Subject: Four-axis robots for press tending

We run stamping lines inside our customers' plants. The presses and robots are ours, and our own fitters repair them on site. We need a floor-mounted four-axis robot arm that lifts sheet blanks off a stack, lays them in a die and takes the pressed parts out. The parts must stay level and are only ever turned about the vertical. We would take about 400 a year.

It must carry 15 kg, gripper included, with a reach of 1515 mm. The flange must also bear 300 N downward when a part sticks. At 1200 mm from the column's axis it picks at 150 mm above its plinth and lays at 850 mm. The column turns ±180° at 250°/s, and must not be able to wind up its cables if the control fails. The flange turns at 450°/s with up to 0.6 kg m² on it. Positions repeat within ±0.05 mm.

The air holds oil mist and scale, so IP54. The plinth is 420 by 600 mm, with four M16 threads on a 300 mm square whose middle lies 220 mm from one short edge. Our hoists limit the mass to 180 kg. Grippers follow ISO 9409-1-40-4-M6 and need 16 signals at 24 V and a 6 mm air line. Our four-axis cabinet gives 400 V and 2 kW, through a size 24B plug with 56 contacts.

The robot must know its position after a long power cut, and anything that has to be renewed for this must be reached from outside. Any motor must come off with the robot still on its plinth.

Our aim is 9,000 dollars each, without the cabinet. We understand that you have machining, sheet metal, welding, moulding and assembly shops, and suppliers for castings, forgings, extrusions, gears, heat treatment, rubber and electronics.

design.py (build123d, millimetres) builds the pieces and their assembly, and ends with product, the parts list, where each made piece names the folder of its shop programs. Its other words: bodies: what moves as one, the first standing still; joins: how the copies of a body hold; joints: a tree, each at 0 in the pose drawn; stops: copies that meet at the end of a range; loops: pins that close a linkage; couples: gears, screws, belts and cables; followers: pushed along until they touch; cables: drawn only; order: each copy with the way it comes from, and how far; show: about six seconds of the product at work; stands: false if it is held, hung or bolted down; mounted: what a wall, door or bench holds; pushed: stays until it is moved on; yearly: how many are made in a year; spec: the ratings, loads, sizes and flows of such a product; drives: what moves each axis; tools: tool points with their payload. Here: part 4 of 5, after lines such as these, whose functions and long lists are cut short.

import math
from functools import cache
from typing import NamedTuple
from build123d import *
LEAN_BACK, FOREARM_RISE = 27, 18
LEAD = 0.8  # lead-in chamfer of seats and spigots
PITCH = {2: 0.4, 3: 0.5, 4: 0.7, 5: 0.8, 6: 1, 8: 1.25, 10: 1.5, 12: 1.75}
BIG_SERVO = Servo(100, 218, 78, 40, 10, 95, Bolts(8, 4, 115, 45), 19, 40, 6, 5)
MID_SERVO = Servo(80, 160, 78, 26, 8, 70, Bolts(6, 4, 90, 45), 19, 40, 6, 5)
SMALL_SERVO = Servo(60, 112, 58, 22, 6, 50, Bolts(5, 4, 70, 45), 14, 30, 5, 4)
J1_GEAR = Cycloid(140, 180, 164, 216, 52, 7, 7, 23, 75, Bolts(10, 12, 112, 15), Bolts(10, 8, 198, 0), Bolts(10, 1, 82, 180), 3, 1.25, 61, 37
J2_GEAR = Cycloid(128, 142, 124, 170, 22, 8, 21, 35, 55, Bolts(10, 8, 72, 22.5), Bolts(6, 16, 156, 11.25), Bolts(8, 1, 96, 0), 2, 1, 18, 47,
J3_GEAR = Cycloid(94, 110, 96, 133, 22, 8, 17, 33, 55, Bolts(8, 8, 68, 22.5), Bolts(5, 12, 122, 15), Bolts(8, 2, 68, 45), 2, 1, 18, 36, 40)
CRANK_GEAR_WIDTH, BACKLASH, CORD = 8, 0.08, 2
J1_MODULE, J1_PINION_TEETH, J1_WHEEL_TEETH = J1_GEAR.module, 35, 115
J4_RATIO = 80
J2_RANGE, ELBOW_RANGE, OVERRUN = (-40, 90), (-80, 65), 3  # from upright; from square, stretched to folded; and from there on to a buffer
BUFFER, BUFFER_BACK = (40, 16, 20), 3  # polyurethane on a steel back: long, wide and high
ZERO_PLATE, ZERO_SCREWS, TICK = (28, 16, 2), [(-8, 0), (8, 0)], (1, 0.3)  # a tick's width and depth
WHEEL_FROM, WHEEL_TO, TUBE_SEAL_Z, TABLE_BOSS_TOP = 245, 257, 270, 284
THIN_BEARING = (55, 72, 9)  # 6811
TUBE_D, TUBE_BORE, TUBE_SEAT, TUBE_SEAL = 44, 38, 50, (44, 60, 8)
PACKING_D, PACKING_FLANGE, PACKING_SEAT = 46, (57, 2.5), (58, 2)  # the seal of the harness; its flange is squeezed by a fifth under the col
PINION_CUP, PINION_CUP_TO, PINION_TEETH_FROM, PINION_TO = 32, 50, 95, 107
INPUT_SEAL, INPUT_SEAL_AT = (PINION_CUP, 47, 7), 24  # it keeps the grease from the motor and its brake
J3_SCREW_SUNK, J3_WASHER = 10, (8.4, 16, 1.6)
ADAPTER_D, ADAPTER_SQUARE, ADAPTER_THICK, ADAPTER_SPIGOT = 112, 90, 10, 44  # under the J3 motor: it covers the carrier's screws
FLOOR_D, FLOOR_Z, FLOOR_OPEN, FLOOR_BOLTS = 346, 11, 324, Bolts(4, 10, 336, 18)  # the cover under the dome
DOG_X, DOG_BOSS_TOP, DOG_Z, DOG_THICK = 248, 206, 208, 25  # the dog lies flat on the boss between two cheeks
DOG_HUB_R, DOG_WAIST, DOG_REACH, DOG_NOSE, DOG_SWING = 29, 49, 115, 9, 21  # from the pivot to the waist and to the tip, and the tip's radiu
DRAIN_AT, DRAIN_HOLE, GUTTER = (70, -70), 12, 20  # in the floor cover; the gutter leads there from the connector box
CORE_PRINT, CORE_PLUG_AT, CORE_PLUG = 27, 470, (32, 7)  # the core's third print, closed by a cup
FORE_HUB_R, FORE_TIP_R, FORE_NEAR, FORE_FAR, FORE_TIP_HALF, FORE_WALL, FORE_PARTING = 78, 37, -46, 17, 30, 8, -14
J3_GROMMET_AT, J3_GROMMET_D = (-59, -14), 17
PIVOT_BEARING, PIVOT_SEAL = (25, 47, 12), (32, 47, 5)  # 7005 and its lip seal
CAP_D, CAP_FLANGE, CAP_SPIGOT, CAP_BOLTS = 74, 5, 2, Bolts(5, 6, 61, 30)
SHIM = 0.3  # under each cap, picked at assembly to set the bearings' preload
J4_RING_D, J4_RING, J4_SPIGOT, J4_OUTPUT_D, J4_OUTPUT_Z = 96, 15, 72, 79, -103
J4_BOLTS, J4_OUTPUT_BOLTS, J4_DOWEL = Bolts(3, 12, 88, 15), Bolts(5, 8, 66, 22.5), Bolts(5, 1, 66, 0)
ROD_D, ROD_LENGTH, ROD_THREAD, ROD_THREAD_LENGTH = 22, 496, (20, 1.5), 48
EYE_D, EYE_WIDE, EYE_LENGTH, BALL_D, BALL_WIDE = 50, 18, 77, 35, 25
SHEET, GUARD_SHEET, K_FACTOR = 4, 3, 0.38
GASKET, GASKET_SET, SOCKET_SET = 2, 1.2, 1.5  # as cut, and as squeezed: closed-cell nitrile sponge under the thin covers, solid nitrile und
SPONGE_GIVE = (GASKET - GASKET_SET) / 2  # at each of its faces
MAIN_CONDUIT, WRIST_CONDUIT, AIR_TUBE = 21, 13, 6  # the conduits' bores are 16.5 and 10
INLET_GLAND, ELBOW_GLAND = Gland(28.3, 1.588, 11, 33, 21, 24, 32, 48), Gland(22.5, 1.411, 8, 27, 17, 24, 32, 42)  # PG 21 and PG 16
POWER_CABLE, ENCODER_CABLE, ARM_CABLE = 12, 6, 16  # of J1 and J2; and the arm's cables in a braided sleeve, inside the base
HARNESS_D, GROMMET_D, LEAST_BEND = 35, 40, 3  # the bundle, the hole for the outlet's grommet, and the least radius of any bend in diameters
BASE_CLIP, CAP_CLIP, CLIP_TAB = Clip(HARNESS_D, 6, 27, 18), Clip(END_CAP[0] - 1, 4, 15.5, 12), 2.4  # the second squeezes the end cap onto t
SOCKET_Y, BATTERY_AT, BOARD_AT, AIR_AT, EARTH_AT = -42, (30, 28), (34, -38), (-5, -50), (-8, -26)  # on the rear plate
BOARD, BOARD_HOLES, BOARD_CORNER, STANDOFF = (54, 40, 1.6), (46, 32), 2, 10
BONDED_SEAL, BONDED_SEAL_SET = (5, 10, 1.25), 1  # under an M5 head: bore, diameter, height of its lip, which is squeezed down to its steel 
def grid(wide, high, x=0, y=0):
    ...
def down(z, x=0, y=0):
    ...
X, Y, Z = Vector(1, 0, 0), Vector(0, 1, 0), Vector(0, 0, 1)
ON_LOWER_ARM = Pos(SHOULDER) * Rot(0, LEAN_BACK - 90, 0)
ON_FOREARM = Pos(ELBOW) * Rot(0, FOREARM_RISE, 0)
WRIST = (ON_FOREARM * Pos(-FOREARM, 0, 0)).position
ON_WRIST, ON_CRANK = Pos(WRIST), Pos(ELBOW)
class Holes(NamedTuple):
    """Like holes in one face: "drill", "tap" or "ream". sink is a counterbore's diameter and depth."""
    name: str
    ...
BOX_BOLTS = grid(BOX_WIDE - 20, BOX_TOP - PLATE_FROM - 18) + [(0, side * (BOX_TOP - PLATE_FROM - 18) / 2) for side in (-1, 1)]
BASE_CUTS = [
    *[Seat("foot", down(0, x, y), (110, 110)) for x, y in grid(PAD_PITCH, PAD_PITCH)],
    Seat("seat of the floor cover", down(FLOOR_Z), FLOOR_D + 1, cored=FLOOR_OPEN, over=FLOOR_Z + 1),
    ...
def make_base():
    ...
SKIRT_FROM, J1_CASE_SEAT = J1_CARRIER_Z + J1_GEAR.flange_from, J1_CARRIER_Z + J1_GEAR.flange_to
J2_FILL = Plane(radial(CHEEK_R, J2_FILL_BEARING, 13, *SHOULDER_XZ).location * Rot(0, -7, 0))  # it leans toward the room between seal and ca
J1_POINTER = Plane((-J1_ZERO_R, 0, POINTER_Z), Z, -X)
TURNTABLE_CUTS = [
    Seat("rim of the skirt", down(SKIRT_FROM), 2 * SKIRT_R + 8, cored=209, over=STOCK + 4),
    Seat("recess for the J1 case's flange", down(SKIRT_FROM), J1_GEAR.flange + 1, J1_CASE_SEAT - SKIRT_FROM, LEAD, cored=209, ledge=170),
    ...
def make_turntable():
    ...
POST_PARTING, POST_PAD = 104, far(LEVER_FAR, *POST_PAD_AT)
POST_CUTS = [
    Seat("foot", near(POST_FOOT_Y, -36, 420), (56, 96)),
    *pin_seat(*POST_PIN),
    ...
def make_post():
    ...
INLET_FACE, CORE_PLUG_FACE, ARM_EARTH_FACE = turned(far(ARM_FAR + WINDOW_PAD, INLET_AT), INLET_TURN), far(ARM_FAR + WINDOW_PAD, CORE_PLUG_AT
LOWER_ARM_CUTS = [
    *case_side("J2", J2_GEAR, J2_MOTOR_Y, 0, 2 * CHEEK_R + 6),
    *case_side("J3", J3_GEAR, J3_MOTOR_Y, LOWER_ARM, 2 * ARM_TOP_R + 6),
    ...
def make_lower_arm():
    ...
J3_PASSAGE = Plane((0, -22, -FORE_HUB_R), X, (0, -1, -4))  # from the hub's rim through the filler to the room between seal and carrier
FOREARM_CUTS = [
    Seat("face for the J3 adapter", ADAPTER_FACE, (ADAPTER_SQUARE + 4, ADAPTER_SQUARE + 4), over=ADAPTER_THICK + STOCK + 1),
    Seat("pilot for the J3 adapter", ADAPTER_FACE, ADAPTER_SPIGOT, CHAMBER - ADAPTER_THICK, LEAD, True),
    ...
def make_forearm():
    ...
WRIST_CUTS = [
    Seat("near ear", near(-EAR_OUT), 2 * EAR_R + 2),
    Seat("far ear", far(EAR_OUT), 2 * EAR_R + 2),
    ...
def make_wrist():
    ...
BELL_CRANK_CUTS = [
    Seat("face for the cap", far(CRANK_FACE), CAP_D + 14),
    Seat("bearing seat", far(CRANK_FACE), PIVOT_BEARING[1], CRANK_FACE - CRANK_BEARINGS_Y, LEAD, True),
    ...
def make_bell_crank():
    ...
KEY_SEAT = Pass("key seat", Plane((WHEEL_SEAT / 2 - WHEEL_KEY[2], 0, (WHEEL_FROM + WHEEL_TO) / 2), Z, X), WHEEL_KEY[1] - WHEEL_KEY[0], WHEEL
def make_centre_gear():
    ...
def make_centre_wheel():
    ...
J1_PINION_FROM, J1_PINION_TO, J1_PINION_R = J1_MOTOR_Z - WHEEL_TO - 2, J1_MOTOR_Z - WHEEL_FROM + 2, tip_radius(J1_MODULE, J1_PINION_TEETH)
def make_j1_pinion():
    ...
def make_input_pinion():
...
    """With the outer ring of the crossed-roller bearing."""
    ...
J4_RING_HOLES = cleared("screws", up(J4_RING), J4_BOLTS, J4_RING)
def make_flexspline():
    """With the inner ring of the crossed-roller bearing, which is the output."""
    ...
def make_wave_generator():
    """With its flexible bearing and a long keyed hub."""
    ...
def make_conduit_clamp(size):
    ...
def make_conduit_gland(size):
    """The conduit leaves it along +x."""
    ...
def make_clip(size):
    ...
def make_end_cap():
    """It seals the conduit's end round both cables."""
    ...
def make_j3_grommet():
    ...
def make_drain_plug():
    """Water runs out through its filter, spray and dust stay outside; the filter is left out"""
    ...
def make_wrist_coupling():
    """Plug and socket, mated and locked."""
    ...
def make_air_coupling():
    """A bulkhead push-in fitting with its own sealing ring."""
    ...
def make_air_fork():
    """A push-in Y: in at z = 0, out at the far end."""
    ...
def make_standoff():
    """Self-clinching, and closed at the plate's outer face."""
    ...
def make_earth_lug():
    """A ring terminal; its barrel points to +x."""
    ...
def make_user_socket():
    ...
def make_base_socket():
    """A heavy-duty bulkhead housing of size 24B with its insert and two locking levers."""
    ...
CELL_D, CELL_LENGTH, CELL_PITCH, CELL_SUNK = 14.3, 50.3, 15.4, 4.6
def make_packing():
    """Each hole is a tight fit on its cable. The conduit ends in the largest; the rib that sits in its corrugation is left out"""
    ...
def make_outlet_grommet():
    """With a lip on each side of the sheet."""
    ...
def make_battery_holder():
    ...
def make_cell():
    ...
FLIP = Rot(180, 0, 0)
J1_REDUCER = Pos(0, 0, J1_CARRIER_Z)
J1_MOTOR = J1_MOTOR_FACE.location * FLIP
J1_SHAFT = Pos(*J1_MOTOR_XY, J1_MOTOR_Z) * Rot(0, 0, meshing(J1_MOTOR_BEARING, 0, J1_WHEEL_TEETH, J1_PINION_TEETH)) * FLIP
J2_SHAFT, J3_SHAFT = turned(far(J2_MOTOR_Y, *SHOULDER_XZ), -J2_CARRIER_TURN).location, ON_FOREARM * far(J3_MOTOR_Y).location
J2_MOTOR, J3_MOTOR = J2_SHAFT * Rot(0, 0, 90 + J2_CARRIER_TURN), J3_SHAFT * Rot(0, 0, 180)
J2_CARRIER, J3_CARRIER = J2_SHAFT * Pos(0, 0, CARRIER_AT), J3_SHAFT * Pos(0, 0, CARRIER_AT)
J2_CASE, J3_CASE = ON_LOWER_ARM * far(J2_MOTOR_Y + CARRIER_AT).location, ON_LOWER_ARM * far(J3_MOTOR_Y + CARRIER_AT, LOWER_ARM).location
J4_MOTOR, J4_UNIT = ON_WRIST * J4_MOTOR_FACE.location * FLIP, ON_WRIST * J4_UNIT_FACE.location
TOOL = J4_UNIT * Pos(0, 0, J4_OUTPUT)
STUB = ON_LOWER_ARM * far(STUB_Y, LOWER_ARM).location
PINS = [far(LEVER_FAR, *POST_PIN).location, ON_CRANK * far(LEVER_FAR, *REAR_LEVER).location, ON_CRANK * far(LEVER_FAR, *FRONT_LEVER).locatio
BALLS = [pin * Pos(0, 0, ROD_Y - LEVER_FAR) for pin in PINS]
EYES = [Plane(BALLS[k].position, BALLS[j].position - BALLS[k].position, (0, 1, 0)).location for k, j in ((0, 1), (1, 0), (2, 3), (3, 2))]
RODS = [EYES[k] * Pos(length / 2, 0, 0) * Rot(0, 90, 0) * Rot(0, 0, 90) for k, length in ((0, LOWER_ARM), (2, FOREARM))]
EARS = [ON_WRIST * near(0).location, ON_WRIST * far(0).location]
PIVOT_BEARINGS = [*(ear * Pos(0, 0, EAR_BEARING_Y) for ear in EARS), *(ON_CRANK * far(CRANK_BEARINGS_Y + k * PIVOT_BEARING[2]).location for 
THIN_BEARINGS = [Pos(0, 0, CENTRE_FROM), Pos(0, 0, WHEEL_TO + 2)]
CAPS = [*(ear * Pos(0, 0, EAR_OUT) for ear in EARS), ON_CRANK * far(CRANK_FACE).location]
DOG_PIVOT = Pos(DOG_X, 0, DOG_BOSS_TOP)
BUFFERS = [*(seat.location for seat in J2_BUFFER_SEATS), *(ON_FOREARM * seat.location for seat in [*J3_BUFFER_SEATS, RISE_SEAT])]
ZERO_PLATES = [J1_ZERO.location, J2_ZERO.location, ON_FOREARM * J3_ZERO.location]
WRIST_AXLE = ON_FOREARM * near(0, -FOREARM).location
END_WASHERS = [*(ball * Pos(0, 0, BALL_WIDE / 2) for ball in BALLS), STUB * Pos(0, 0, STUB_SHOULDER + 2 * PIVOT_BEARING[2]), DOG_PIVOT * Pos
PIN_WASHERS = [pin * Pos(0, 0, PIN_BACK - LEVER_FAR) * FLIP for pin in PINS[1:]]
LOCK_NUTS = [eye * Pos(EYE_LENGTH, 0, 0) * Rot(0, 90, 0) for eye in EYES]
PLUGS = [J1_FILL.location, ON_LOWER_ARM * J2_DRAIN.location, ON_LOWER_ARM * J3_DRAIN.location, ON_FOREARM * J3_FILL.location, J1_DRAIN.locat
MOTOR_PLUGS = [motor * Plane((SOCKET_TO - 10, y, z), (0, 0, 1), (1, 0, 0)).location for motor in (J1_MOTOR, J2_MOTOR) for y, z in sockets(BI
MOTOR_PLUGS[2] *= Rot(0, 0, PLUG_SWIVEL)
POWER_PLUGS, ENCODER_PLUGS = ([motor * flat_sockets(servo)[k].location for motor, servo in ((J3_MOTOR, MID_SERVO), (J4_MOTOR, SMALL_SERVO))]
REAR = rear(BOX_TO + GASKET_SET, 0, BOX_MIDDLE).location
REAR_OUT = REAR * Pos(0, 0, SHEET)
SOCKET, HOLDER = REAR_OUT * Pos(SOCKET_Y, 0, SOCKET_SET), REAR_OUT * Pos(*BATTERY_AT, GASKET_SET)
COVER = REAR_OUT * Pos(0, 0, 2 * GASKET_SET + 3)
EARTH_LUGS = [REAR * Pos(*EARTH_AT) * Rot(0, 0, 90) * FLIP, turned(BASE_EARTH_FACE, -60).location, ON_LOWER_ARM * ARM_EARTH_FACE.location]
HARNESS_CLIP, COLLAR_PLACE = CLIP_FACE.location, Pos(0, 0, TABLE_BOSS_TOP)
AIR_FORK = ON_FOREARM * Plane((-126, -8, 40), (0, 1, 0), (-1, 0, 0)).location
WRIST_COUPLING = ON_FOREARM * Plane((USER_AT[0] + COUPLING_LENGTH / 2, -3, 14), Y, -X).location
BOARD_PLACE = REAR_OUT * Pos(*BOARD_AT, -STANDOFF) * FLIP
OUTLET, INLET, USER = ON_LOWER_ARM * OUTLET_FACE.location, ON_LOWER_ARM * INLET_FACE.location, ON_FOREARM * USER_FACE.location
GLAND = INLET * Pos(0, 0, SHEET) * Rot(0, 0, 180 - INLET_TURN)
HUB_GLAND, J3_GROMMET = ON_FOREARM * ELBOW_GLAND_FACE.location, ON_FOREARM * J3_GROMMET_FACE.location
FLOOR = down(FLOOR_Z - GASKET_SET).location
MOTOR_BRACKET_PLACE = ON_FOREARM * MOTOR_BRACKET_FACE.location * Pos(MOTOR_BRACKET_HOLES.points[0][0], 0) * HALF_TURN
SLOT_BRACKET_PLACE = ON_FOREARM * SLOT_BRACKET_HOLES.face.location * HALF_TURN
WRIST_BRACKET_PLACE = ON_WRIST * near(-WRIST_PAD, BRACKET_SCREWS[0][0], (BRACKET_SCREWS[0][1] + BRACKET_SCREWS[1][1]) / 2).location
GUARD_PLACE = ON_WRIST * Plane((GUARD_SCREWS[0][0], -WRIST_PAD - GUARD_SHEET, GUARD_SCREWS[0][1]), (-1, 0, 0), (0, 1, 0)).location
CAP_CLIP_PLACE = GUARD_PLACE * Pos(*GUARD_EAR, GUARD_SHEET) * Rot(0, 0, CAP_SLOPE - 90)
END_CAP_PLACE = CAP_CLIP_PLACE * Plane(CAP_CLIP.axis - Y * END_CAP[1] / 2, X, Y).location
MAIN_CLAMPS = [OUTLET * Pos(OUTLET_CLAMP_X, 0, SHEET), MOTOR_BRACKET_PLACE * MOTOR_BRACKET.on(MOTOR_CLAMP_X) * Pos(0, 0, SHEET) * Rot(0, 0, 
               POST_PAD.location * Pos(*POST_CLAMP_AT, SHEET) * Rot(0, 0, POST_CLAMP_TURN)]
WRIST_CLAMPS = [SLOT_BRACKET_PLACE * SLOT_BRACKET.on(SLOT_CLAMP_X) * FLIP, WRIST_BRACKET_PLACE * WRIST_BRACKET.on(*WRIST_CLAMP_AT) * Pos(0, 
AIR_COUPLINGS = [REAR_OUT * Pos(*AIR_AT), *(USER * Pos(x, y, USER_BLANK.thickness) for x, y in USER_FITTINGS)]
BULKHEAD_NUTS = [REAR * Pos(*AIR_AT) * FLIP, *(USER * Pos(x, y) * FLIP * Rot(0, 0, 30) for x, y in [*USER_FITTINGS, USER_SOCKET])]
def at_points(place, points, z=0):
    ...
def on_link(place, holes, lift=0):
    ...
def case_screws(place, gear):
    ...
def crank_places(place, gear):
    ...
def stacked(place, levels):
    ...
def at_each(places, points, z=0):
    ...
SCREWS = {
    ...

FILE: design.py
    "Tube screw": (5, 16, CABLE_TUBE_CUTS[0].places()),
    "Floor cover screw": (4, 10, FLOOR_HOLES.places(GASKET_SET + FLOOR_COVER.thickness)),
    "J1 pinion screw": (5, 30, [J1_SHAFT * Pos(0, 0, J1_PINION_TO + 3)]),
    "Big motor screw": (8, 25, J1_MOTOR_HOLES.places(BIG_SERVO.flange) + J2_MOTOR_HOLES.places(BIG_SERVO.flange)),
    "Post screw": (10, 40, POST_HOLES.places()),
    "J2 carrier screw": (10, 35, J2_CARRIER_HOLES.places()),
    "J2 case screw": (6, 20, case_screws(J2_CASE, J2_GEAR)),
    "Input pinion screw": (5, 80, at_each([J2_SHAFT, J3_SHAFT], [(0, 0)], PINION_TO + BONDED_SEAL_SET)),
    "J3 carrier screw": (8, 40, on_link(ON_FOREARM, J3_CARRIER_HOLES, J3_WASHER[2])),
    "J3 case screw": (5, 30, case_screws(J3_CASE, J3_GEAR)),
    "J3 motor screw": (6, 30, on_link(ON_FOREARM, J3_MOTOR_HOLES, ADAPTER_THICK + MID_SERVO.flange)),
    "Stub screw": (6, 12, on_link(STUB, CRANK_STUB_CUTS[0])),
    "Cap screw": (5, 16, [hole for cap in CAPS for hole in on_link(cap, BEARING_CAP_CUTS[0])]),
    "J4 motor screw": (5, 16, on_link(ON_WRIST, J4_MOTOR_HOLES, SMALL_SERVO.flange)),
    "J4 unit screw": (3, 25, on_link(J4_UNIT, J4_RING_HOLES)),
    "Wave generator screw": (4, 35, [J4_UNIT]),
    "Flange screw": (5, 16, on_link(TOOL, TOOL_FLANGE_CUTS[0])),
    "Rear plate screw": (5, 12, at_points(REAR_OUT, BOX_BOLTS)),
    "Socket screw": (4, 10, at_points(SOCKET, grid(*SOCKET_PITCH), SOCKET_THICK)),
    "Battery screw": (4, 12, at_points(COVER, BATTERY_BOLTS, BATTERY_COVER.thickness)),
    "Earth screw": (5, 12, at_points(REAR_OUT, [EARTH_AT], BONDED_SEAL_SET)),
    "Board screw": (3, 6, at_points(BOARD_PLACE, grid(*BOARD_HOLES), BOARD[2])),
    "Window screw": (5, 10, on_link(ON_LOWER_ARM, OUTLET_HOLES, SHEET) + on_link(ON_LOWER_ARM, INLET_HOLES, SHEET)),
    "Forearm bracket screw": (5, 12, on_link(ON_FOREARM, MOTOR_BRACKET_HOLES, SHEET) + on_link(ON_FOREARM, SLOT_BRACKET_HOLES, SHEET)),
    "User plate screw": (4, 10, on_link(ON_FOREARM, USER_HOLES, USER_BLANK.thickness)),
    "Wrist bracket screw": (5, 12, on_link(ON_WRIST, BRACKET_HOLES, SHEET) + on_link(ON_WRIST, GUARD_HOLES, GUARD_SHEET)),
    "Clamp screw": (4, 8, at_each(MAIN_CLAMPS, MAIN_CLAMP.screws(), 4) + at_each(WRIST_CLAMPS, WRIST_CLAMP.screws(), 4)),
    "Post bracket screw": (5, 12, POST_PAD_HOLES.places(SHEET)),
    "Clip screw": (BASE_CLIP.m, 12, CLIP_HOLE.places(CLIP_TAB)),
    "Cap clip screw": (CAP_CLIP.m, 6, [CAP_CLIP_PLACE * Pos(0, 0, CLIP_TAB)]),
    "Pin bolt": (8, 20, at_each(PIN_WASHERS, [(0, 0)], 3)),
    "Bonding screw": (5, 8, at_each(EARTH_LUGS[1:], [(0, 0)], 1)),
    "Buffer screw": (5, 12, at_each(BUFFERS, [(0, 0)], BUFFER_BACK)),
    "Plug screw": (2, 8, at_each([POWER_PLUGS[0], ENCODER_PLUGS[0], POWER_PLUGS[1], ENCODER_PLUGS[1]], FLAT_PLUG_SCREWS, FLAT_PLUG_GRIP)),
    "Zero screw": (4, 8, at_each([*ZERO_PLATES, J1_POINTER.location], ZERO_SCREWS, ZERO_PLATE[2])),
    "Collar screw": (3, 8, COLLAR_HOLES.places(COLLAR.thickness)),
    "Holder screw": (3, 8, at_points(HOLDER, HOLDER_SCREWS, 3)),
}
OTHER_HEADS = {"Pin bolt": "ISO7380", "Zero screw": "ISO7380", "Collar screw": "ISO7380", "Holder screw": "ISO10642"}
# Dowels: diameter, length, and where each one's pressed end lies
DOWELS = {
    "J1 dowel": (10, 20, J1_DOWEL_HOLE.places(-J1_DOWEL_HOLE.depth)),
    "J2 dowel": (8, 20, J2_DOWEL_HOLE.places(-J2_DOWEL_HOLE.depth)),
    "Post dowel": (8, 24, POST_DOWEL_HOLES.places(-POST_DOWEL_HOLES.depth)),
    "J3 dowel": (8, 20, on_link(ON_FOREARM, J3_DOWEL_HOLE, -J3_DOWEL_HOLE.depth)),
    "Flange dowel": (5, 12, on_link(TOOL, TOOL_FLANGE_CUTS[3], -TOOL_FLANGE_CUTS[3].depth)),
}


def screws(name):
    m, length, places = SCREWS[name]
    make = {"ISO7380": make_button_screw, "ISO10642": make_countersunk_screw}.get(OTHER_HEADS.get(name), make_cap_screw)
    return [place * make(m, length) for place in places]


def dowels(name):
    d, length, places = DOWELS[name]
    return [place * make_dowel(d, length) for place in places]


def each(places, piece):
    return [place * piece for place in places]


if __name__ == "__main__":
    assembly = Compound(children=[
        make_base(),  # Base-1
        make_turntable(),  # Turntable-1
        make_post(),  # Anchor post-1
        ON_LOWER_ARM * make_lower_arm(),  # Lower arm-1
        ON_FOREARM * make_forearm(),  # Forearm-1
        ON_WRIST * make_wrist(),  # Wrist housing-1
        ON_CRANK * make_bell_crank(),  # Bell crank-1
        J1_REDUCER * make_reducer_carrier(J1_GEAR),  # J1 carrier-1
        J1_REDUCER * make_reducer_case(J1_GEAR),  # J1 case-1
        *each(stacked(J1_REDUCER, bearing_levels(J1_GEAR)), make_main_bearing(J1_GEAR)),  # J1 main bearing
        *each(stacked(J1_REDUCER, disc_levels(J1_GEAR)[0]), make_cycloid_disc(J1_GEAR)),  # J1 cycloid disc
        *each(crank_places(J1_REDUCER, J1_GEAR), make_crankshaft(J1_GEAR)),  # J1 crankshaft
        J1_REDUCER * Pos(0, 0, J1_GEAR.flange_to + 7) * make_o_ring(J1_GEAR.body),  # J1 O-ring-1
        make_centre_gear(),  # Centre gear-1
        KEY_SEAT.face.location * make_key(),  # Wheel key-1
        make_centre_wheel(),  # Centre wheel-1
        *each(THIN_BEARINGS, make_inner_ring(THIN_BEARING, deep_groove=True)),  # Centre bearing inner
        *each(THIN_BEARINGS, make_outer_ring(THIN_BEARING, deep_groove=True)),  # Centre bearing outer
        make_cable_tube(),  # Cable tube-1
        COLLAR_PLACE * make_collar(),  # Collar-1
        COLLAR_PLACE * make_packing(),  # Packing-1
        HARNESS_CLIP * make_clip(BASE_CLIP),  # Harness clip-1
        Pos(0, 0, TUBE_SEAL_Z + TUBE_SEAL[2]) * FLIP * make_lip_seal(TUBE_SEAL),  # Tube seal-1
        *each([Pos(0, 0, TUBE_RING_Z), STUB * Pos(0, 0, STUB_RING_Z)], make_o_ring(TUBE_SEAT)),  # Small O-ring
        *each([J1_MOTOR, J2_MOTOR], make_motor(BIG_SERVO)),  # Big motor
        *each([J1_MOTOR, J2_MOTOR], make_stator(BIG_SERVO)),  # Big stator
        *each([J1_MOTOR, J2_MOTOR], make_brake(BIG_SERVO)),  # Big brake
        *each([J1_MOTOR, J2_MOTOR], make_encoder(BIG_SERVO)),  # Big encoder
        *each([J1_SHAFT, J2_SHAFT], make_rotor(BIG_SERVO)),  # Big rotor
        *each(MOTOR_PLUGS[::2], make_round_plug(POWER_THREAD, POWER_CABLE)),  # Motor plug
        *each(MOTOR_PLUGS[1::2], make_round_plug(SIGNAL_THREAD, ENCODER_CABLE)),  # Signal plug
        J1_SHAFT * make_j1_pinion(),  # J1 pinion-1

        J1_SHAFT * Pos(0, 0, J1_PINION_TO) * make_ring(5.5, 28, 3),  # Pinion washer-1
        DOG_PIVOT * make_dog_post(),  # Dog post-1
        DOG_PIVOT * Pos(0, 0, DOG_LIFT) * make_stop_dog(),  # Stop dog-1
        *each(BUFFERS, make_buffer_back()),  # Buffer back
        *each(BUFFERS, make_buffer()),  # Buffer
        *each(ZERO_PLATES, make_zero_plate()),  # Zero plate
        J1_POINTER.location * make_pointer(),  # Pointer-1
        J2_CARRIER * make_reducer_carrier(J2_GEAR),  # J2 carrier-1
        J2_CASE * make_reducer_case(J2_GEAR),  # J2 case-1
        *each(stacked(J2_CARRIER, bearing_levels(J2_GEAR)), make_main_bearing(J2_GEAR)),  # J2 main bearing
        *each(stacked(J2_CARRIER, disc_levels(J2_GEAR)[0]), make_cycloid_disc(J2_GEAR)),  # J2 cycloid disc
        *each(crank_places(J2_CARRIER, J2_GEAR), make_crankshaft(J2_GEAR)),  # J2 crankshaft
        J2_CASE * Pos(0, 0, J2_GEAR.flange_to + 7) * make_o_ring(J2_GEAR.body),  # J2 O-ring-1
        *each([J2_SHAFT, J3_SHAFT], make_input_pinion()),  # Input pinion
        *each(at_each([J2_SHAFT, J3_SHAFT], [(0, 0)], INPUT_SEAL_AT), make_lip_seal(INPUT_SEAL)),  # Input seal
        *each(at_each([J2_SHAFT, J3_SHAFT], [(0, 0)], PINION_TO + BONDED_SEAL_SET - BONDED_SEAL[2]), make_ring(*BONDED_SEAL)),  # Pinion seal
        J3_CARRIER * make_reducer_carrier(J3_GEAR),  # J3 carrier-1
        J3_CASE * make_reducer_case(J3_GEAR),  # J3 case-1
        *each(stacked(J3_CARRIER, bearing_levels(J3_GEAR)), make_main_bearing(J3_GEAR)),  # J3 main bearing
        *each(stacked(J3_CARRIER, disc_levels(J3_GEAR)[0]), make_cycloid_disc(J3_GEAR)),  # J3 cycloid disc
        *each(crank_places(J3_CARRIER, J3_GEAR), make_crankshaft(J3_GEAR)),  # J3 crankshaft
        J3_CASE * Pos(0, 0, J3_GEAR.flange_to + 7) * make_o_ring(J3_GEAR.body),  # J3 O-ring-1
        J3_SHAFT * make_j3_adapter(),  # J3 adapter-1
        J3_MOTOR * make_motor(MID_SERVO),  # J3 motor-1
        J3_MOTOR * make_stator(MID_SERVO),  # J3 stator-1
        J3_MOTOR * make_brake(MID_SERVO),  # J3 brake-1
        J3_MOTOR * make_encoder(MID_SERVO),  # J3 encoder-1
        J3_SHAFT * make_rotor(MID_SERVO),  # J3 rotor-1
        *each(on_link(ON_FOREARM, J3_CARRIER_HOLES), make_ring(*J3_WASHER)),  # J3 carrier washer
        *each(PLUGS, make_screw_plug()),  # Grease plug
        J2_FILL.offset(-3).location * make_taper_plug(),  # Taper plug-1
        ON_FOREARM * J3_PASSAGE.offset(-1).location * make_taper_plug(),  # Passage plug-1
        ON_LOWER_ARM * CORE_PLUG_FACE.offset(-LEAD).location * make_core_plug(),  # Core plug-1
        STUB * make_crank_stub(),  # Crank stub-1
        WRIST_AXLE * make_wrist_shaft(),  # Wrist shaft-1
        *each([ear * Pos(0, 0, FORE_TIP_HALF) for ear in EARS], make_seal_sleeve()),  # Seal sleeve
        *each([ear * Pos(0, 0, EAR_BEARING_Y - PIVOT_SEAL[2]) for ear in EARS], make_lip_seal(PIVOT_SEAL)),  # Wrist seal
        *each(PIVOT_BEARINGS, make_inner_ring(PIVOT_BEARING)),  # Pivot bearing inner
        *each(PIVOT_BEARINGS, make_outer_ring(PIVOT_BEARING)),  # Pivot bearing outer
        *each([cap * Pos(0, 0, -CAP_SPIGOT) for cap in CAPS], make_ring(37, PIVOT_BEARING[1] - 0.1, SHIM)),  # Shim
        *each(CAPS, make_bearing_cap()),  # Bearing cap
        *each(PINS, make_rod_pin()),  # Rod pin
        *each(BALLS[::2], make_rod_end_ball()),  # Rod end ball
        *each(EYES[::2], make_rod_end()),  # Rod end
        *each(LOCK_NUTS[::2], make_nut(ROD_THREAD[0], 30, 10)),  # Lock nut
        *each(BALLS[1::2], make_rod_end_ball()),  # Left rod end ball
        *each(EYES[1::2], make_rod_end()),  # Left rod end
        *each(LOCK_NUTS[1::2], make_nut(ROD_THREAD[0], 30, 10)),  # Left lock nut
        *each(RODS, make_rod()),  # Rod
        *each(END_WASHERS, make_ring(9, 28, 3)),  # End washer
        *each([washer * Pos(0, 0, 3) for washer in END_WASHERS], make_button_screw(8, 16)),  # End screw
        *each(PIN_WASHERS, make_ring(9, 28, 3)),  # Pin washer
        J4_MOTOR * make_motor(SMALL_SERVO),  # J4 motor-1
        J4_MOTOR * make_stator(SMALL_SERVO),  # J4 stator-1
        J4_MOTOR * make_brake(SMALL_SERVO),  # J4 brake-1
        J4_MOTOR * make_encoder(SMALL_SERVO),  # J4 encoder-1
        J4_MOTOR * make_rotor(SMALL_SERVO),  # J4 rotor-1
        *each(POWER_PLUGS, make_flat_plug(FLAT_PLUGS[0])),  # Power plug
        *each(ENCODER_PLUGS, make_flat_plug(FLAT_PLUGS[1])),  # Encoder plug
        WRIST_COUPLING * make_wrist_coupling(),  # Wrist coupling-1
        J4_UNIT * make_circular_spline(),  # Circular spline-1
        J4_UNIT * Pos(0, 0, J4_O_RING_Z) * make_o_ring(J4_SPIGOT),  # J4 O-ring-1
        J4_UNIT * make_flexspline(),  # Flexspline-1
        J4_UNIT * make_wave_generator(),  # Wave generator-1
        TOOL * make_tool_flange(),  # Tool flange-1
        GUARD_PLACE * make_guard(),  # Guard-1
        END_CAP_PLACE * make_end_cap(),  # End cap-1
        CAP_CLIP_PLACE * make_clip(CAP_CLIP),  # Cap clip-1
        down(FLOOR_Z + SPONGE_GIVE).location * make_floor_gasket(),  # Floor gasket-1
        FLOOR * make_floor_cover(),  # Floor cover-1
        FLOOR * Pos(*DRAIN_AT) * make_drain_plug(),  # Drain plug-1
        REAR * Pos(0, 0, SPONGE_GIVE - GASKET) * make_rear_gasket(),  # Rear gasket-1
        REAR * make_rear_plate(),  # Rear plate-1
        SOCKET * Pos(0, 0, -GASKET) * make_socket_gasket(),  # Socket gasket-1
        SOCKET * make_base_socket(),  # Base socket-1
        *each(stacked(HOLDER, (SPONGE_GIVE - GASKET, 3 - SPONGE_GIVE)), make_battery_gasket()),  # Battery gasket
        HOLDER * make_battery_holder(),  # Battery holder-1
        *each([HOLDER * Pos((k - 1.5) * CELL_PITCH, CELL_LENGTH / 2, -CELL_SUNK) * Rot(90, 0, 0) for k in range(4)], make_cell()),  # Cell
        COVER * make_battery_cover(),  # Battery cover-1
        REAR_OUT * Pos(*EARTH_AT, BONDED_SEAL_SET - BONDED_SEAL[2]) * make_ring(*BONDED_SEAL),  # Earth seal-1
        *each(EARTH_LUGS, make_earth_lug()),  # Earth lug
        EARTH_LUGS[0] * Pos(0, 0, 1) * make_nut(5, 8, 4.7),  # Earth nut-1
        *each([place * FLIP for place in at_points(REAR_OUT, STANDOFFS)], make_standoff()),  # Standoff
        BOARD_PLACE * make_battery_board(),  # Battery board-1
        *each(AIR_COUPLINGS, make_air_coupling()),  # Air coupling
        AIR_FORK * make_air_fork(),  # Air fork-1
        *each(BULKHEAD_NUTS, make_nut(12, 18, 6)),  # Bulkhead nut
        INLET * make_gland_plate(),  # Gland plate-1
        GLAND * make_conduit_gland(INLET_GLAND),  # Conduit gland-1
        INLET * FLIP * make_nut(INLET_GLAND.thread, 34, 5),  # Gland nut-1
        HUB_GLAND * make_conduit_gland(ELBOW_GLAND),  # Elbow gland-1
        J3_GROMMET * make_j3_grommet(),  # J3 grommet-1
        OUTLET * make_conduit_flange(),  # Conduit flange-1
        OUTLET * make_outlet_grommet(),  # Outlet grommet-1
        POST_PAD.location * make_post_bracket(),  # Post bracket-1
        MOTOR_BRACKET_PLACE * make_motor_bracket(),  # Motor bracket-1
        USER * make_user_plate(),  # User plate-1
        USER * Pos(*USER_SOCKET, USER_BLANK.thickness) * make_user_socket(),  # User socket-1
        SLOT_BRACKET_PLACE * make_slot_bracket(),  # Slot bracket-1
        WRIST_BRACKET_PLACE * make_wrist_bracket(),  # Wrist bracket-1
        *each(MAIN_CLAMPS, make_conduit_clamp(MAIN_CLAMP)),  # Main clamp
        *each(WRIST_CLAMPS, make_conduit_clamp(WRIST_CLAMP)),  # Wrist clamp
        *screws("J1 carrier screw"),  # J1 carrier screw
        *screws("J1 case screw"),  # J1 case screw
        *screws("Tube screw"),  # Tube screw
        *screws("Floor cover screw"),  # Floor cover screw
        *screws("J1 pinion screw"),  # J1 pinion screw
        *screws("Big motor screw"),  # Big motor screw
        *screws("Post screw"),  # Post screw
        *screws("J2 carrier screw"),  # J2 carrier screw
        *screws("J2 case screw"),  # J2 case screw
        *screws("Input pinion screw"),  # Input pinion screw
        *screws("J3 carrier screw"),  # J3 carrier screw
        *screws("J3 case screw"),  # J3 case screw
        *screws("J3 motor screw"),  # J3 motor screw
        *screws("Stub screw"),  # Stub screw
        *screws("Cap screw"),  # Cap screw
        *screws("J4 motor screw"),  # J4 motor screw
        *screws("J4 unit screw"),  # J4 unit screw
        *screws("Wave generator screw"),  # Wave generator screw
        *screws("Flange screw"),  # Flange screw
        *screws("Rear plate screw"),  # Rear plate screw
        *screws("Socket screw"),  # Socket screw
        *screws("Battery screw"),  # Battery screw
        *screws("Earth screw"),  # Earth screw
        *screws("Board screw"),  # Board screw
        *screws("Window screw"),  # Window screw
        *screws("Forearm bracket screw"),  # Forearm bracket screw
        *screws("User plate screw"),  # User plate screw
        *screws("Wrist bracket screw"),  # Wrist bracket screw
        *screws("Clamp screw"),  # Clamp screw
        *screws("Post bracket screw"),  # Post bracket screw
        *screws("Clip screw"),  # Clip screw
        *screws("Cap clip screw"),  # Cap clip screw
        *screws("Pin bolt"),  # Pin bolt
        *screws("Bonding screw"),  # Bonding screw
        *screws("Buffer screw"),  # Buffer screw
        *screws("Plug screw"),  # Plug screw
        *screws("Zero screw"),  # Zero screw
        *screws("Collar screw"),  # Collar screw
        *screws("Holder screw"),  # Holder screw
        *dowels("J1 dowel"),  # J1 dowel
        *dowels("J2 dowel"),  # J2 dowel
        *dowels("Post dowel"),  # Post dowel
        *dowels("J3 dowel"),  # J3 dowel
        *dowels("Flange dowel"),  # Flange dowel
    ])


# ======================================================================== the product

WHITE, BLACK, STEEL, RUBBER, BLUED = "#f1f1ee paint", "#26272a paint", "steel", "black rubber", "blackened steel"


def copies(name, *numbers):
    """Copies by their numbers; all of them if it is a screw or dowel and no number is given."""
    return [f"{name}-{n}" for n in numbers or range(1, len({**SCREWS, **DOWELS}[name][2]) + 1)]


def one(*names):
    return [f"{name}-1" for name in names]


def at_pin(name, n):
    """The rod end, ball or lock nut at a pin; those at the even pins are left-handed."""
    return f"{name if n % 2 else 'Left ' + name.lower()}-{(n + 1) // 2}"


def thread(male, d, pitch, start, end):
    return {"male": male, "d": d, "pitch": pitch, "from": list(start), "to": list(end)}


def threads(cuts):
    return [thread(False, cut.d, cut.pitch, hole.position, (hole * Pos(0, 0, -cut.depth)).position) for cut in cuts if isinstance(cut, Holes) and cut.kind == "tap" for hole in cut.places()]


def bolt_threads(bolts, z0, z1):
    return [thread(False, bolts.m, PITCH[bolts.m], (x, y, z0), (x, y, z1)) for x, y in bolts.points]


def made(name, material, finish, cuts=(), more=()):
    return {name: {"folder": name.lower().replace(" ", "_"), "material": material, "finish": finish, "threads": [*threads(cuts), *more]}}


def made_flat(name, blank, finish=BLACK, material="mild steel S235"):
    return made(name, material, finish, more=[thread(False, m, PITCH[m], blank.on(x, y).position, (blank.on(x, y) * Pos(0, 0, blank.thickness)).position) for x, y, m in blank.taps])


def bought(name, what, grams, finish=STEEL, material="steel", **more):
    return {name: {"bought": what, "grams": grams, "finish": finish, "material": material, **more}}


def motor_pieces(name, what, servo, grams):
    plug_threads = [thread(True, d, 1, (SOCKET_TO - 10, y, z), (SOCKET_TO, y, z)) for (y, z), d in round_sockets(servo)]
    plug_threads += threads([Holes("plug screws", face, FLAT_PLUG_SCREWS, "tap", 2, 5) for face in flat_sockets(servo)])
    end = servo.shaft_length
    return {**bought(f"{name} motor", what, round(0.27 * grams), BLACK, "aluminium", threads=plug_threads), **bought(f"{name} stator", what, round(0.36 * grams), "copper"),
            **bought(f"{name} rotor", what, round(0.22 * grams), threads=[thread(False, servo.end_thread, PITCH[servo.end_thread], (0, 0, end), (0, 0, end - 20))]),
            **bought(f"{name} brake", what, round(0.13 * grams), BLUED), **bought(f"{name} encoder", what, round(0.02 * grams), "green plastic", "PC")}


def reducer_pieces(name, what, gear, case, carrier, main_bearing, cycloid_disc, crankshaft):
    return {**bought(f"{name} case", what, case, WHITE), **bought(f"{name} carrier", what, carrier, threads=bolt_threads(gear.carrier_bolts, 0, 18)),
            **bought(f"{name} main bearing", what, main_bearing), **bought(f"{name} cycloid disc", what, cycloid_disc, BLUED),
            **bought(f"{name} crankshaft", what, crankshaft), f"{name} O-ring": {"bought": f"ORING {o_ring_size(gear.body)}x{CORD}", "material": "rubber NBR"}}


def gland_piece(name, what, size):
    return bought(name, what, 30, "black plastic", "PA6", threads=[thread(True, size.thread, size.pitch, (0, 0, 0), (0, 0, -size.thread_length))])


STRAIN_WAVE = "strain wave reducer size 20, ratio 80, with crossed-roller bearing"
STOP_BUFFER = "polyurethane stop buffer on a steel back, 40 x 16 x 20, 95 Shore A"
ROD_END_NAME = "female rod end, size 20, M20 x 1.5"
ROD_END_THREAD = [thread(False, *ROD_THREAD, (EYE_LENGTH, 0, 0), (EYE_LENGTH - 35, 0, 0))]
PIECES = {  # the A356 castings come from the foundry aged to T6
    **made("Base", "ductile iron", WHITE, BASE_CUTS),
    **made("Turntable", "ductile iron", WHITE, TURNTABLE_CUTS),
    **made("Anchor post", "ductile iron", WHITE, POST_CUTS),
    **made("Lower arm", "ductile iron", WHITE, LOWER_ARM_CUTS),
    **made("Forearm", "aluminium A356", WHITE, FOREARM_CUTS),
    **made("Wrist housing", "aluminium A356", WHITE, WRIST_CUTS),
    **made("Bell crank", "aluminium A356", WHITE, BELL_CRANK_CUTS),
    **made("Centre gear", "case-hardening steel 16MnCr5", STEEL),
    **made("Centre wheel", "case-hardening steel 16MnCr5", STEEL),
    **made("J1 pinion", "case-hardening steel 16MnCr5", STEEL),
    **made("Input pinion", "case-hardening steel 16MnCr5", STEEL),
    **made("Cable tube", "steel C45", BLUED),
    **made("Crank stub", "alloy steel 42CrMo4", BLUED, CRANK_STUB_CUTS),
    **made("Wrist shaft", "alloy steel 42CrMo4", STEEL, WRIST_SHAFT_CUTS),
    **made("Seal sleeve", "steel C45", STEEL),
    **made("Bearing cap", "aluminium 6061-T6", WHITE),
    **made("J3 adapter", "aluminium 6061-T6", WHITE),
    **made("Rod pin", "alloy steel 42CrMo4", BLUED, ROD_PIN_CUTS),
    **made("Rod", "steel C45", WHITE, more=[thread(True, *ROD_THREAD, (0, 0, side * ROD_END), (0, 0, side * (ROD_NECK + 4))) for side in (-1, 1)]),
    **made("Tool flange", "steel C45", BLUED, TOOL_FLANGE_CUTS),
    **made("Dog post", "alloy steel 42CrMo4", BLUED, DOG_POST_CUTS),
    **made_flat("Stop dog", STOP_DOG, WHITE, "structural steel S355"),
    **made_flat("Zero plate", ZERO_BLANK, "aluminium", "aluminium 5052-H32"),
    **made_flat("Pointer", POINTER, "aluminium", "aluminium 5052-H32"),
    **made_flat("Collar", COLLAR),
    **made_flat("Post bracket", POST_BRACKET),
    **made_flat("Rear plate", REAR_PLATE, WHITE),
    **made_flat("Rear gasket", REAR_GASKET, RUBBER, "foam"),
    **made_flat("Socket gasket", SOCKET_GASKET, RUBBER, "rubber NBR"),
    **made_flat("Battery gasket", BATTERY_GASKET, RUBBER, "foam"),
    **made_flat("Floor cover", FLOOR_COVER, WHITE),
    **made_flat("Floor gasket", FLOOR_GASKET, RUBBER, "foam"),
    **made_flat("Battery cover", BATTERY_COVER, WHITE),
    **made_flat("Gland plate", GLAND_PLATE),
    **made_flat("Conduit flange", CONDUIT_FLANGE),
    **made_flat("Motor bracket", MOTOR_BRACKET),
    **made_flat("User plate", USER_BLANK),
    **made_flat("Slot bracket", SLOT_BRACKET),

    **made_flat("Wrist bracket", WRIST_BRACKET),
    **made_flat("Guard", GUARD, "#3a3b3e paint"),
    **made("Battery board", "FR4", "green plastic"),
    **motor_pieces("Big", "AC servo motor 2 kW, 6.4 N m, 3000 rpm (5000 at most), with shaft oil seal, 24 V brake and absolute encoder", BIG_SERVO, 7600),
    **motor_pieces("J3", "AC servo motor 1 kW, 3.2 N m, 3000 rpm (5000 at most), with shaft oil seal, 24 V brake and absolute encoder", MID_SERVO, 3700),
    **motor_pieces("J4", "AC servo motor 400 W, 1.27 N m, 3000 rpm (6000 at most), with shaft oil seal, 24 V brake and absolute encoder", SMALL_SERVO, 1500),
    **reducer_pieces("J1", "hollow cycloidal reducer, flange 216, 490 N m at 15 rpm, 1225 peak", J1_GEAR, 4200, 4020, 245, 2200, 260),
    **reducer_pieces("J2", "cycloidal reducer, flange 170, 495 N m at 15 rpm, 1237 peak", J2_GEAR, 2350, 2450, 185, 700, 205),
    **reducer_pieces("J3", "cycloidal reducer, flange 133, 245 N m at 15 rpm, 612 peak", J3_GEAR, 1700, 1100, 130, 300, 160),
    **bought("Circular spline", STRAIN_WAVE, 480, WHITE),
    **bought("Flexspline", STRAIN_WAVE, 440, WHITE, threads=bolt_threads(J4_OUTPUT_BOLTS, J4_OUTPUT, J4_OUTPUT - 11)),
    **bought("Wave generator", STRAIN_WAVE, 200),
    **bought("Centre bearing inner", "thin-section ball bearing 6811 C3, 55 x 72 x 9", 30), **bought("Centre bearing outer", "thin-section ball bearing 6811 C3, 55 x 72 x 9", 53),
    **bought("Pivot bearing inner", "sealed angular-contact ball bearing 7005, 25 x 47 x 12", 28), **bought("Pivot bearing outer", "sealed angular-contact ball bearing 7005, 25 x 47 x 12", 50),
    **bought("Rod end", ROD_END_NAME, 310, WHITE, threads=ROD_END_THREAD), **bought("Rod end ball", ROD_END_NAME, 90),
    **bought("Left rod end", ROD_END_NAME + " left-hand", 310, WHITE, threads=ROD_END_THREAD), **bought("Left rod end ball", ROD_END_NAME + " left-hand", 90),
    **bought("Left lock nut", "thin nut M20 x 1.5 left-hand", 36, WHITE, threads=[thread(False, *ROD_THREAD, (0, 0, 0), (0, 0, 10))]),
    **bought("Shim", f"shim ring DIN 988, 37 x 47 x {SHIM}", 2),
    **bought("Tube seal", "shaft lip seal, form A, 44 x 60 x 8", 16, RUBBER, "rubber NBR"),
    **bought("Wrist seal", "shaft lip seal, form A, 32 x 47 x 5", 8, RUBBER, "rubber NBR"),
    **bought("Input seal", "shaft lip seal, form A, 32 x 47 x 7", 11, RUBBER, "rubber FKM"),
    **bought("Pinion seal", "self-centring bonded seal M5, 10 x 1", 0.4, RUBBER, "rubber NBR"),
    **bought("Packing", f"split flanged cable entry seal, IP65, hole {PACKING_D}, for a 21 mm conduit and four cables", 18, RUBBER, "rubber NBR"),
    **bought("J3 grommet", f"split strain-relief grommet for two cables, IP65, hole {J3_GROMMET_D}", 2, "#dcdcda rubber", "rubber NBR"),
    **bought("End cap", "sealing end cap for 13 mm corrugated conduit and two cables, IP65", 3, RUBBER, "rubber NBR"),
    **bought("Drain plug", f"push-in drain plug with filter, IP55, hole {DRAIN_HOLE}", 1, RUBBER, "rubber NBR"),
    **bought("Outlet grommet", f"membrane grommet, hole {GROMMET_D}", 7, "#55565a rubber", "rubber NBR"),
    **bought("Core plug", f"cup plug DIN 443, {CORE_PLUG[0]}", 11, WHITE),
    **bought("Wheel key", "parallel key DIN 6885 A, 6 x 6 x 10", 2.5),
    "J3 carrier washer": {"bought": "ISO7089 M8"},  # of 300 HV
    "Small O-ring": {"bought": f"ORING {o_ring_size(TUBE_SEAT)}x{CORD}", "material": "rubber NBR"},
    "J4 O-ring": {"bought": f"ORING {o_ring_size(J4_SPIGOT)}x{CORD}", "material": "rubber NBR"},
    "Lock nut": {"bought": "ISO4035 M20x1.5", "finish": WHITE},
    "End screw": {"bought": "ISO7380 M8x16"},
    "Earth nut": {"bought": "ISO4032 M5"},
    **bought("Earth seal", "self-centring bonded seal M5, 10 x 1", 0.4, RUBBER, "rubber NBR"),
    **bought("Earth lug", "toothed ring terminal M5, 4 mm2", 2, "nickel", "copper"),
    **bought("Standoff", f"blind self-clinching standoff M3 x {STANDOFF}", 1, "zinc steel", threads=[thread(False, 3, PITCH[3], (0, 0, STANDOFF), (0, 0, STANDOFF - 6))]),
    "Cell": {"bought": "CELL AA"},  # a 3.6 V lithium thionyl chloride cell of that size
    **bought("End washer", "large washer DIN 440 R, 9 x 28 x 3", 13, "zinc steel"),
    **bought("Pin washer", "large washer DIN 440 R, 9 x 28 x 3", 13, WHITE),
    **bought("Pinion washer", "shaft end washer, 5.5 x 28 x 3", 14),
    **bought("Grease plug", "screw plug DIN 908, M10 x 1, with sealing ring", 7, "zinc steel", threads=[thread(True, 10, 1, (0, 0, 0), (0, 0, -8))]),
    **bought("Taper plug", "taper screw plug DIN 906, M10 x 1", 4, "zinc steel", threads=[thread(True, 10, 1, (0, 0, 0), (0, 0, -8))]),
    **bought("Passage plug", "taper screw plug DIN 906, M10 x 1", 4, WHITE, threads=[thread(True, 10, 1, (0, 0, 0), (0, 0, -8))]),
    **bought("Buffer", STOP_BUFFER, 12, RUBBER, "TPU"), **bought("Buffer back", STOP_BUFFER, 14, BLUED),
    **bought("Power plug", "keyed flat motor plug for power and brake, IP65, 6 contacts, 500 V, 12 A", 12, "black plastic", "PBT-GF30"),
    **bought("Encoder plug", "keyed flat encoder plug, IP65, 7 contacts", 5, "black plastic", "PBT-GF30"),
    **bought("Wrist coupling", "keyed in-line cable connector, plug and socket, IP67, with conduit adapter, 14 contacts, 500 V, 7 A", 30, "black plastic", "PA6"),
    **bought("Harness clip", f"rubber-lined cable clip DIN 3016, {HARNESS_D} mm", 24, "zinc steel"),
    **bought("Cap clip", f"rubber-lined cable clip DIN 3016, {CAP_CLIP.d} mm", 7, BLUED),
    **bought("Motor plug", "keyed right-angle power plug M23, IP67, 6 contacts, 630 V, 30 A", 120, BLACK, "zinc", threads=[thread(False, POWER_THREAD, 1, (0, 0, 0), (0, 0, 10))]),
    **bought("Signal plug", "keyed right-angle encoder plug M17, IP67, 8 contacts, 50 V, 3 A", 80, BLACK, "zinc", threads=[thread(False, SIGNAL_THREAD, 1, (0, 0, 0), (0, 0, 10))]),
    **bought("Base socket", "heavy-duty connector socket size 24B, 56 contacts, 500 V, 40 A power pins", 520, "#dcdcda paint", "aluminium"),
    **bought("Battery holder", "panel battery holder for 4 AA cells, with contacts and a lead for each", 40, "black plastic", "ABS"),
    **bought("Air coupling", f"bulkhead push-in air fitting, {AIR_TUBE} mm, M12 x 1", 20, "black plastic", "brass", threads=[thread(True, 12, 1, (0, 0, 0), (0, 0, -14))]),
    **bought("Air fork", f"push-in Y connector, {AIR_TUBE} mm", 7, "black plastic", "PA6"),
    **bought("User socket", "panel connector socket M12, 17 contacts", 20, "black plastic", "brass", threads=[thread(True, 12, 1, (0, 0, 0), (0, 0, -12))]),
    **bought("Bulkhead nut", "lock nut M12 x 1", 7, "nickel", "brass", threads=[thread(False, 12, 1, (0, 0, 0), (0, 0, 6))]),
    **gland_piece("Conduit gland", "curved 90 degree conduit gland PG 21, IP66", INLET_GLAND),
    **gland_piece("Elbow gland", "swivelling curved 90 degree conduit gland PG 16, IP66", ELBOW_GLAND),
    **bought("Gland nut", "lock nut PG 21", 4, "black plastic", "PA6", threads=[thread(False, INLET_GLAND.thread, INLET_GLAND.pitch, (0, 0, 0), (0, 0, 5))]),
    **bought("Main clamp", "two-part conduit clamp for 21 mm corrugated conduit", 26, "black plastic", "PA6"),
    **bought("Wrist clamp", "two-part conduit clamp for 13 mm corrugated conduit", 8, "black plastic", "PA6"),
    **{name: {"bought": f"{OTHER_HEADS.get(name, 'ISO4762')} M{m}x{length}",
              "finish": WHITE if name in ("J1 case screw", "Cap screw", "Pin bolt") else BLUED if "motor" in name or name in ("Flange screw", "Plug screw", "Collar screw", "Buffer screw", "Cap clip screw") else "zinc steel"} for name, (m, length, _) in SCREWS.items()},
    **{name: {"bought": f"ISO2338 {d}x{length}"} for name, (d, length, _) in DOWELS.items()},
}


def motor_unit(name, n=1):
    return [f"{name} {part}-{n}" for part in ("motor", "stator", "brake", "encoder", "rotor")]


def carrier_unit(name):
    return [f"{name} carrier-1", *copies(f"{name} main bearing", 1, 2), *copies(f"{name} cycloid disc", 1, 2)]


def bearing(name, n):
    return [f"{name} bearing inner-{n}", f"{name} bearing outer-{n}"]


def buffer(*numbers):
    return [*copies("Buffer back", *numbers), *copies("Buffer", *numbers)]


def rod_copies(n):
    return [f"Rod-{n}", *(at_pin(name, k) for name in ("Rod end", "Lock nut") for k in (2 * n - 1, 2 * n))]


def pin_copies(*numbers):
    return [copy for name in ("Rod pin", "End washer", "End screw") for copy in copies(name, *numbers)] + [at_pin("Rod end ball", n) for n in numbers]


def pin_bolts(*numbers):
    return [*copies("Pin washer", *numbers), *copies("Pin bolt", *numbers)]


REDUCERS = {"J1": (J1_GEAR, J1_REDUCER, "base", Z), "J2": (J2_GEAR, J2_CARRIER, "turntable", -Y), "J3": (J3_GEAR, J3_CARRIER, "forearm", -Y)}
J3_WASHERS = copies("J3 carrier washer", *range(1, J3_GEAR.carrier_bolts.count + 1))
BODIES = {
    "base": one("Base"),
    "turntable": [*one("Turntable", "Anchor post", "J1 case", "J1 O-ring", "Tube seal", "J2 dowel", "Input seal", "Collar", "Packing", "Pointer", "Post bracket", "Taper plug"), "Centre bearing outer-2", *motor_unit("Big", 1)[:4], *motor_unit("Big", 2)[:4],
                  *copies("Motor plug", 1, 2), *copies("Signal plug", 1, 2), *carrier_unit("J2"), *pin_copies(1), "Grease plug-1", "Main clamp-3", "Zero plate-2", *buffer(1, 2), *copies("Buffer screw", 1, 2),
                  *copies("Zero screw", 3, 4, 7, 8), *copies("Collar screw"), *copies("Post bracket screw"), *copies("Clamp screw", 5, 6),
                  *copies("J1 case screw"), *copies("Big motor screw"), *copies("Post screw"), *copies("Post dowel"), *copies("J2 carrier screw")],
    "lower arm": [*one("Lower arm", "J2 case", "J2 O-ring", "J3 case", "J3 O-ring", "Crank stub", "Gland plate", "Conduit gland", "Gland nut", "Conduit flange", "Outlet grommet", "Main clamp", "Core plug"),
                  "Earth lug-3", "Bonding screw-2", "Small O-ring-2", "End washer-5", "End screw-5", *copies("Pivot bearing inner", 3, 4), *copies("Grease plug", 2, 3),
                  *copies("J2 case screw"), *copies("J3 case screw"), *copies("Stub screw"), *copies("Window screw"), *copies("Clamp screw", 1, 2)],
    "forearm": [*one("Forearm", "Air fork", "Wrist coupling", "Power plug", "Encoder plug", "Wrist shaft", "Motor bracket", "User plate", "User socket", "Slot bracket", "Wrist clamp"), "Main clamp-2", "Grease plug-4",
                *one("J3 adapter", "Passage plug", "Elbow gland", "J3 grommet"),
                "Input seal-2", "Zero plate-3", "End washer-7", "End screw-7", *buffer(3, 4, 5), *copies("Buffer screw", 3, 4, 5), *copies("Zero screw", 5, 6), *copies("Plug screw", 1, 2, 3, 4), *J3_WASHERS,
                *motor_unit("J3")[:4], *carrier_unit("J3"), *copies("Seal sleeve", 1, 2), *copies("Pivot bearing inner", 1, 2), *copies("Air coupling", 2, 3), *copies("Bulkhead nut", 2, 3, 4),
                *copies("J3 dowel"), *copies("J3 carrier screw"), *copies("J3 motor screw"), *copies("Forearm bracket screw"), *copies("User plate screw"), *copies("Clamp screw", 3, 4, 7, 8)],
    "wrist": [*one("Wrist housing", "Circular spline", "J4 O-ring", "Guard", "End cap", "Cap clip", "Cap clip screw", "Wrist bracket"), "Wrist clamp-2", *motor_unit("J4")[:4], *pin_copies(4), *copies("Wrist seal", 1, 2), *copies("Pivot bearing outer", 1, 2),
              *copies("Bearing cap", 1, 2), *copies("Shim", 1, 2), *copies("Cap screw")[:12], *copies("J4 motor screw"), *copies("J4 unit screw"), *copies("Wrist bracket screw"), *copies("Clamp screw", 9, 10),
              "Power plug-2", "Encoder plug-2", *copies("Plug screw", 5, 6, 7, 8), *pin_bolts(3)],
    "flange": [*one("Tool flange", "Flexspline", "Flange dowel"), *copies("Flange screw")],
    "bell crank": ["Bell crank-1", "Bearing cap-3", "Shim-3", *pin_copies(2, 3), *pin_bolts(1, 2), *copies("Pivot bearing outer", 3, 4), *copies("Cap screw")[12:]],
    "rear rod": rod_copies(1),
    "upper rod": rod_copies(2),
    "stop dog": one("Stop dog"),
    "centre gear": [*one("Centre gear", "Wheel key", "Centre wheel"), *copies("Centre bearing inner", 1, 2)],
    "J1 rotor": one("Big rotor", "J1 pinion", "Pinion washer", "J1 pinion screw"),
    "J2 rotor": ["Big rotor-2", *one("Input pinion", "Pinion seal", "Input pinion screw")],
    "J3 rotor": ["J3 rotor-1", "Input pinion-2", "Pinion seal-2", "Input pinion screw-2"],
    "J4 rotor": one("J4 rotor", "Wave generator", "Wave generator screw"),
    **{f"{name} crank {k + 1}": [f"{name} crankshaft-{k + 1}"] for name, (gear, *_) in REDUCERS.items() for k in range(gear.cranks)},
}


def hinge(name, on, moves, at, axis, **more):
    return {"name": name, "type": "hinge", "on": on, "moves": moves, "at": list(at), "axis": list(axis), **more}


# J2 runs from -40 to +90. J3 runs from -15 to +105 below level; between the two arms that takes -80 (stretched, 1515 reach) to +65 (folded for transport).
# The controller holds both limits at once, which keeps each parallelogram 20 from lying flat
# The buffers and the stop dog meet their lugs 3 beyond these ranges. Without the controller, the buffer on the forearm's horn meets the bell crank's nose 14 before the upper
# parallelogram would lie flat. J3's peak then puts 2.6 kN on that buffer and 4.6 kN at most into the rear rod; the upper rod and the wrist bear none of it.
ELBOW_POSE = LEAN_BACK - FOREARM_RISE
JOINTS = [
    hinge("J1", "base", "turntable", (0, 0, SKIRT_FROM), Z, range=[-180, 180]),
    hinge("J2", "turntable", "lower arm", J2_CASE.position, -Y, range=[LEAN_BACK + end for end in J2_RANGE], after={"J3": 15}),
    hinge("J3", "lower arm", "forearm", J3_CASE.position, -Y, range=[end - ELBOW_POSE for end in ELBOW_RANGE], after={"J2": LEAN_BACK + 57}),
    hinge("wrist pivot", "forearm", "wrist", WRIST, -Y),
    hinge("J4", "wrist", "flange", J4_UNIT.position, Z, range=[-360, 360]),
    hinge("crank pivot", "lower arm", "bell crank", PIVOT_BEARINGS[3].position, -Y),
    hinge("rear rod", "turntable", "rear rod", BALLS[0].position, -Y),  # the four rod ends are ball joints that work as hinges
    hinge("upper rod", "bell crank", "upper rod", BALLS[2].position, -Y),
    hinge("stop dog", "base", "stop dog", (DOG_X, 0, DOG_Z), Z, range=[-DOG_SWING, DOG_SWING]),
    hinge("centre gear", "turntable", "centre gear", (0, 0, WHEEL_FROM), Z),
    hinge("J1 rotor", "turntable", "J1 rotor", J1_SHAFT.position, Z),
    hinge("J2 rotor", "turntable", "J2 rotor", J2_SHAFT.position, -Y),
    hinge("J3 rotor", "forearm", "J3 rotor", J3_SHAFT.position, -Y),
    hinge("J4 rotor", "wrist", "J4 rotor", J4_MOTOR.position, Z),
    *[hinge(f"{name} crank {k + 1}", on, f"{name} crank {k + 1}", crank.position, axis) for name, (gear, place, on, axis) in REDUCERS.items() for k, crank in enumerate(crank_places(place, gear))],
]


def couple(follows, drive, ratio, follower, driver, **more):
    return {"follows": follows, "drive": drive, "ratio": ratio, "between": [follower, driver], **more}


COUPLES = [
    *[couple(f"J1 crank {n}", "J1", J1_GEAR.pins, f"J1 crankshaft-{n}", "J1 case-1", unit=True) for n in (1, 2, 3)],
    couple("centre gear", "J1 crank 1", -J1_GEAR.crank_teeth / J1_GEAR.sun_teeth - 1 / J1_GEAR.pins, "Centre gear-1", "J1 crankshaft-1", planet=True),
    couple("J1 rotor", "centre gear", -J1_WHEEL_TEETH / J1_PINION_TEETH, "J1 pinion-1", "Centre wheel-1"),
    *[link_ for name, gear, pinion, way in (("J2", J2_GEAR, "Input pinion-1", 1), ("J3", J3_GEAR, "Input pinion-2", -1)) for link_ in (
        couple(f"{name} crank 1", name, way * gear.pins, f"{name} crankshaft-1", f"{name} case-1", unit=True),
        couple(f"{name} rotor", f"{name} crank 1", -gear.crank_teeth / gear.sun_teeth, pinion, f"{name} crankshaft-1"),
        couple(f"{name} crank 2", f"{name} rotor", -gear.sun_teeth / gear.crank_teeth, f"{name} crankshaft-2", pinion))],
    couple("J4 rotor", "J4", -J4_RATIO, "Wave generator-1", "Flexspline-1", unit=True),
]


def outward(place):
    return (place * Pos(0, 0, 1)).position - place.position


def put(names, way=None, travel=60):
    return {"put": [names] if isinstance(names, str) else names, **({"from": list(way), "travel": travel} if way else {})}


def drive(name, *numbers):
    """Screws or dowels that go in side by side."""
    _, length, places = {**SCREWS, **DOWELS}[name]
    return put(copies(name, *numbers), outward(places[(numbers or (1,))[0] - 1]), length + 15)


def group(name, *steps):
    return {"group": name, "steps": list(steps)}


def reducer_group(name):
    gear, place = REDUCERS[name][:2]
    return group(f"{name} reducer", put([f"{name} case-1", *carrier_unit(name), *copies(f"{name} crankshaft", *range(1, gear.cranks + 1))]), put(f"{name} O-ring-1", outward(place)))


def plug(n):
    return put(f"Grease plug-{n}", outward(PLUGS[n - 1]), 25)


def fit_buffer(n):
    return [put(buffer(n), outward(BUFFERS[n - 1]), 30), drive("Buffer screw", n)]


def bolt_pin(n):
    return [put(f"Pin washer-{n}", -Y, 20), drive("Pin bolt", n)]


def fit_zero_plate(n):
    return [put(f"Zero plate-{n}", outward(ZERO_PLATES[n - 1]), 20), drive("Zero screw", 2 * n - 1, 2 * n)]


def fit_flat_plugs(n):
    return [put([f"Power plug-{n}", f"Encoder plug-{n}"], outward(POWER_PLUGS[n - 1]), 20), drive("Plug screw", *range(4 * n - 3, 4 * n + 1))]


def rod_group(name, n):
    ends = [(k, (EYES[k - 1] * Pos(-1, 0, 0)).position - EYES[k - 1].position) for k in (2 * n - 1, 2 * n)]
    return group(name, put(f"Rod-{n}"), *[step for k, way in ends for step in (put(at_pin("Lock nut", k), way), put([at_pin("Rod end", k), at_pin("Rod end ball", k)], way))])


def through_user_window(name, x, z):
    return {"put": [name], "path": [list(Vector(x, 0, z).rotate(Axis.Y, FOREARM_RISE)), [0, -70, 0]]}


ORDER = [
    reducer_group("J1"),
    group("centre gear", put("Centre gear-1"), put("Wheel key-1", X, 20), put("Centre wheel-1", Z), put(bearing("Centre", 1), -Z), put(bearing("Centre", 2), Z)),
    group("J1 gearing", put("@J1 reducer"), put("@centre gear", Z)),  # the sun is meshed on the bench, where its teeth can be seen
    group("table", put("Turntable-1"), put("Tube seal-1", -Z, 140), put("@J1 gearing", -Z, 140), drive("J1 case screw"), put("Pointer-1", -X, 20), drive("Zero screw", 7, 8)),
    group("tube", put("Cable tube-1"), put("Small O-ring-1", Z, 170)),
    group("foot", put("Base-1"), drive("J1 dowel"), plug(5), *fit_zero_plate(1), put("Dog post-1", Z, 80), put("Stop dog-1", Z), put("End washer-6", Z), put("End screw-6", Z),
          put("@table", Z, 90), drive("J1 carrier screw"), put("@tube", -Z, 300), drive("Tube screw"), put(["Harness clip-1", "Earth lug-2"], -Z, 130), drive("Clip screw"), drive("Bonding screw", 1),
          put("Floor gasket-1", -Z), put("Floor cover-1", -Z), drive("Floor cover screw"), put("Drain plug-1", -Z, 20)),
    put("@foot"), plug(1), put("Taper plug-1", J2_FILL.z_dir, 25), *fit_zero_plate(2),
    group("collar", put("Collar-1"), put("Packing-1", -Z, 20)),
    put("@collar", Z), drive("Collar screw"),
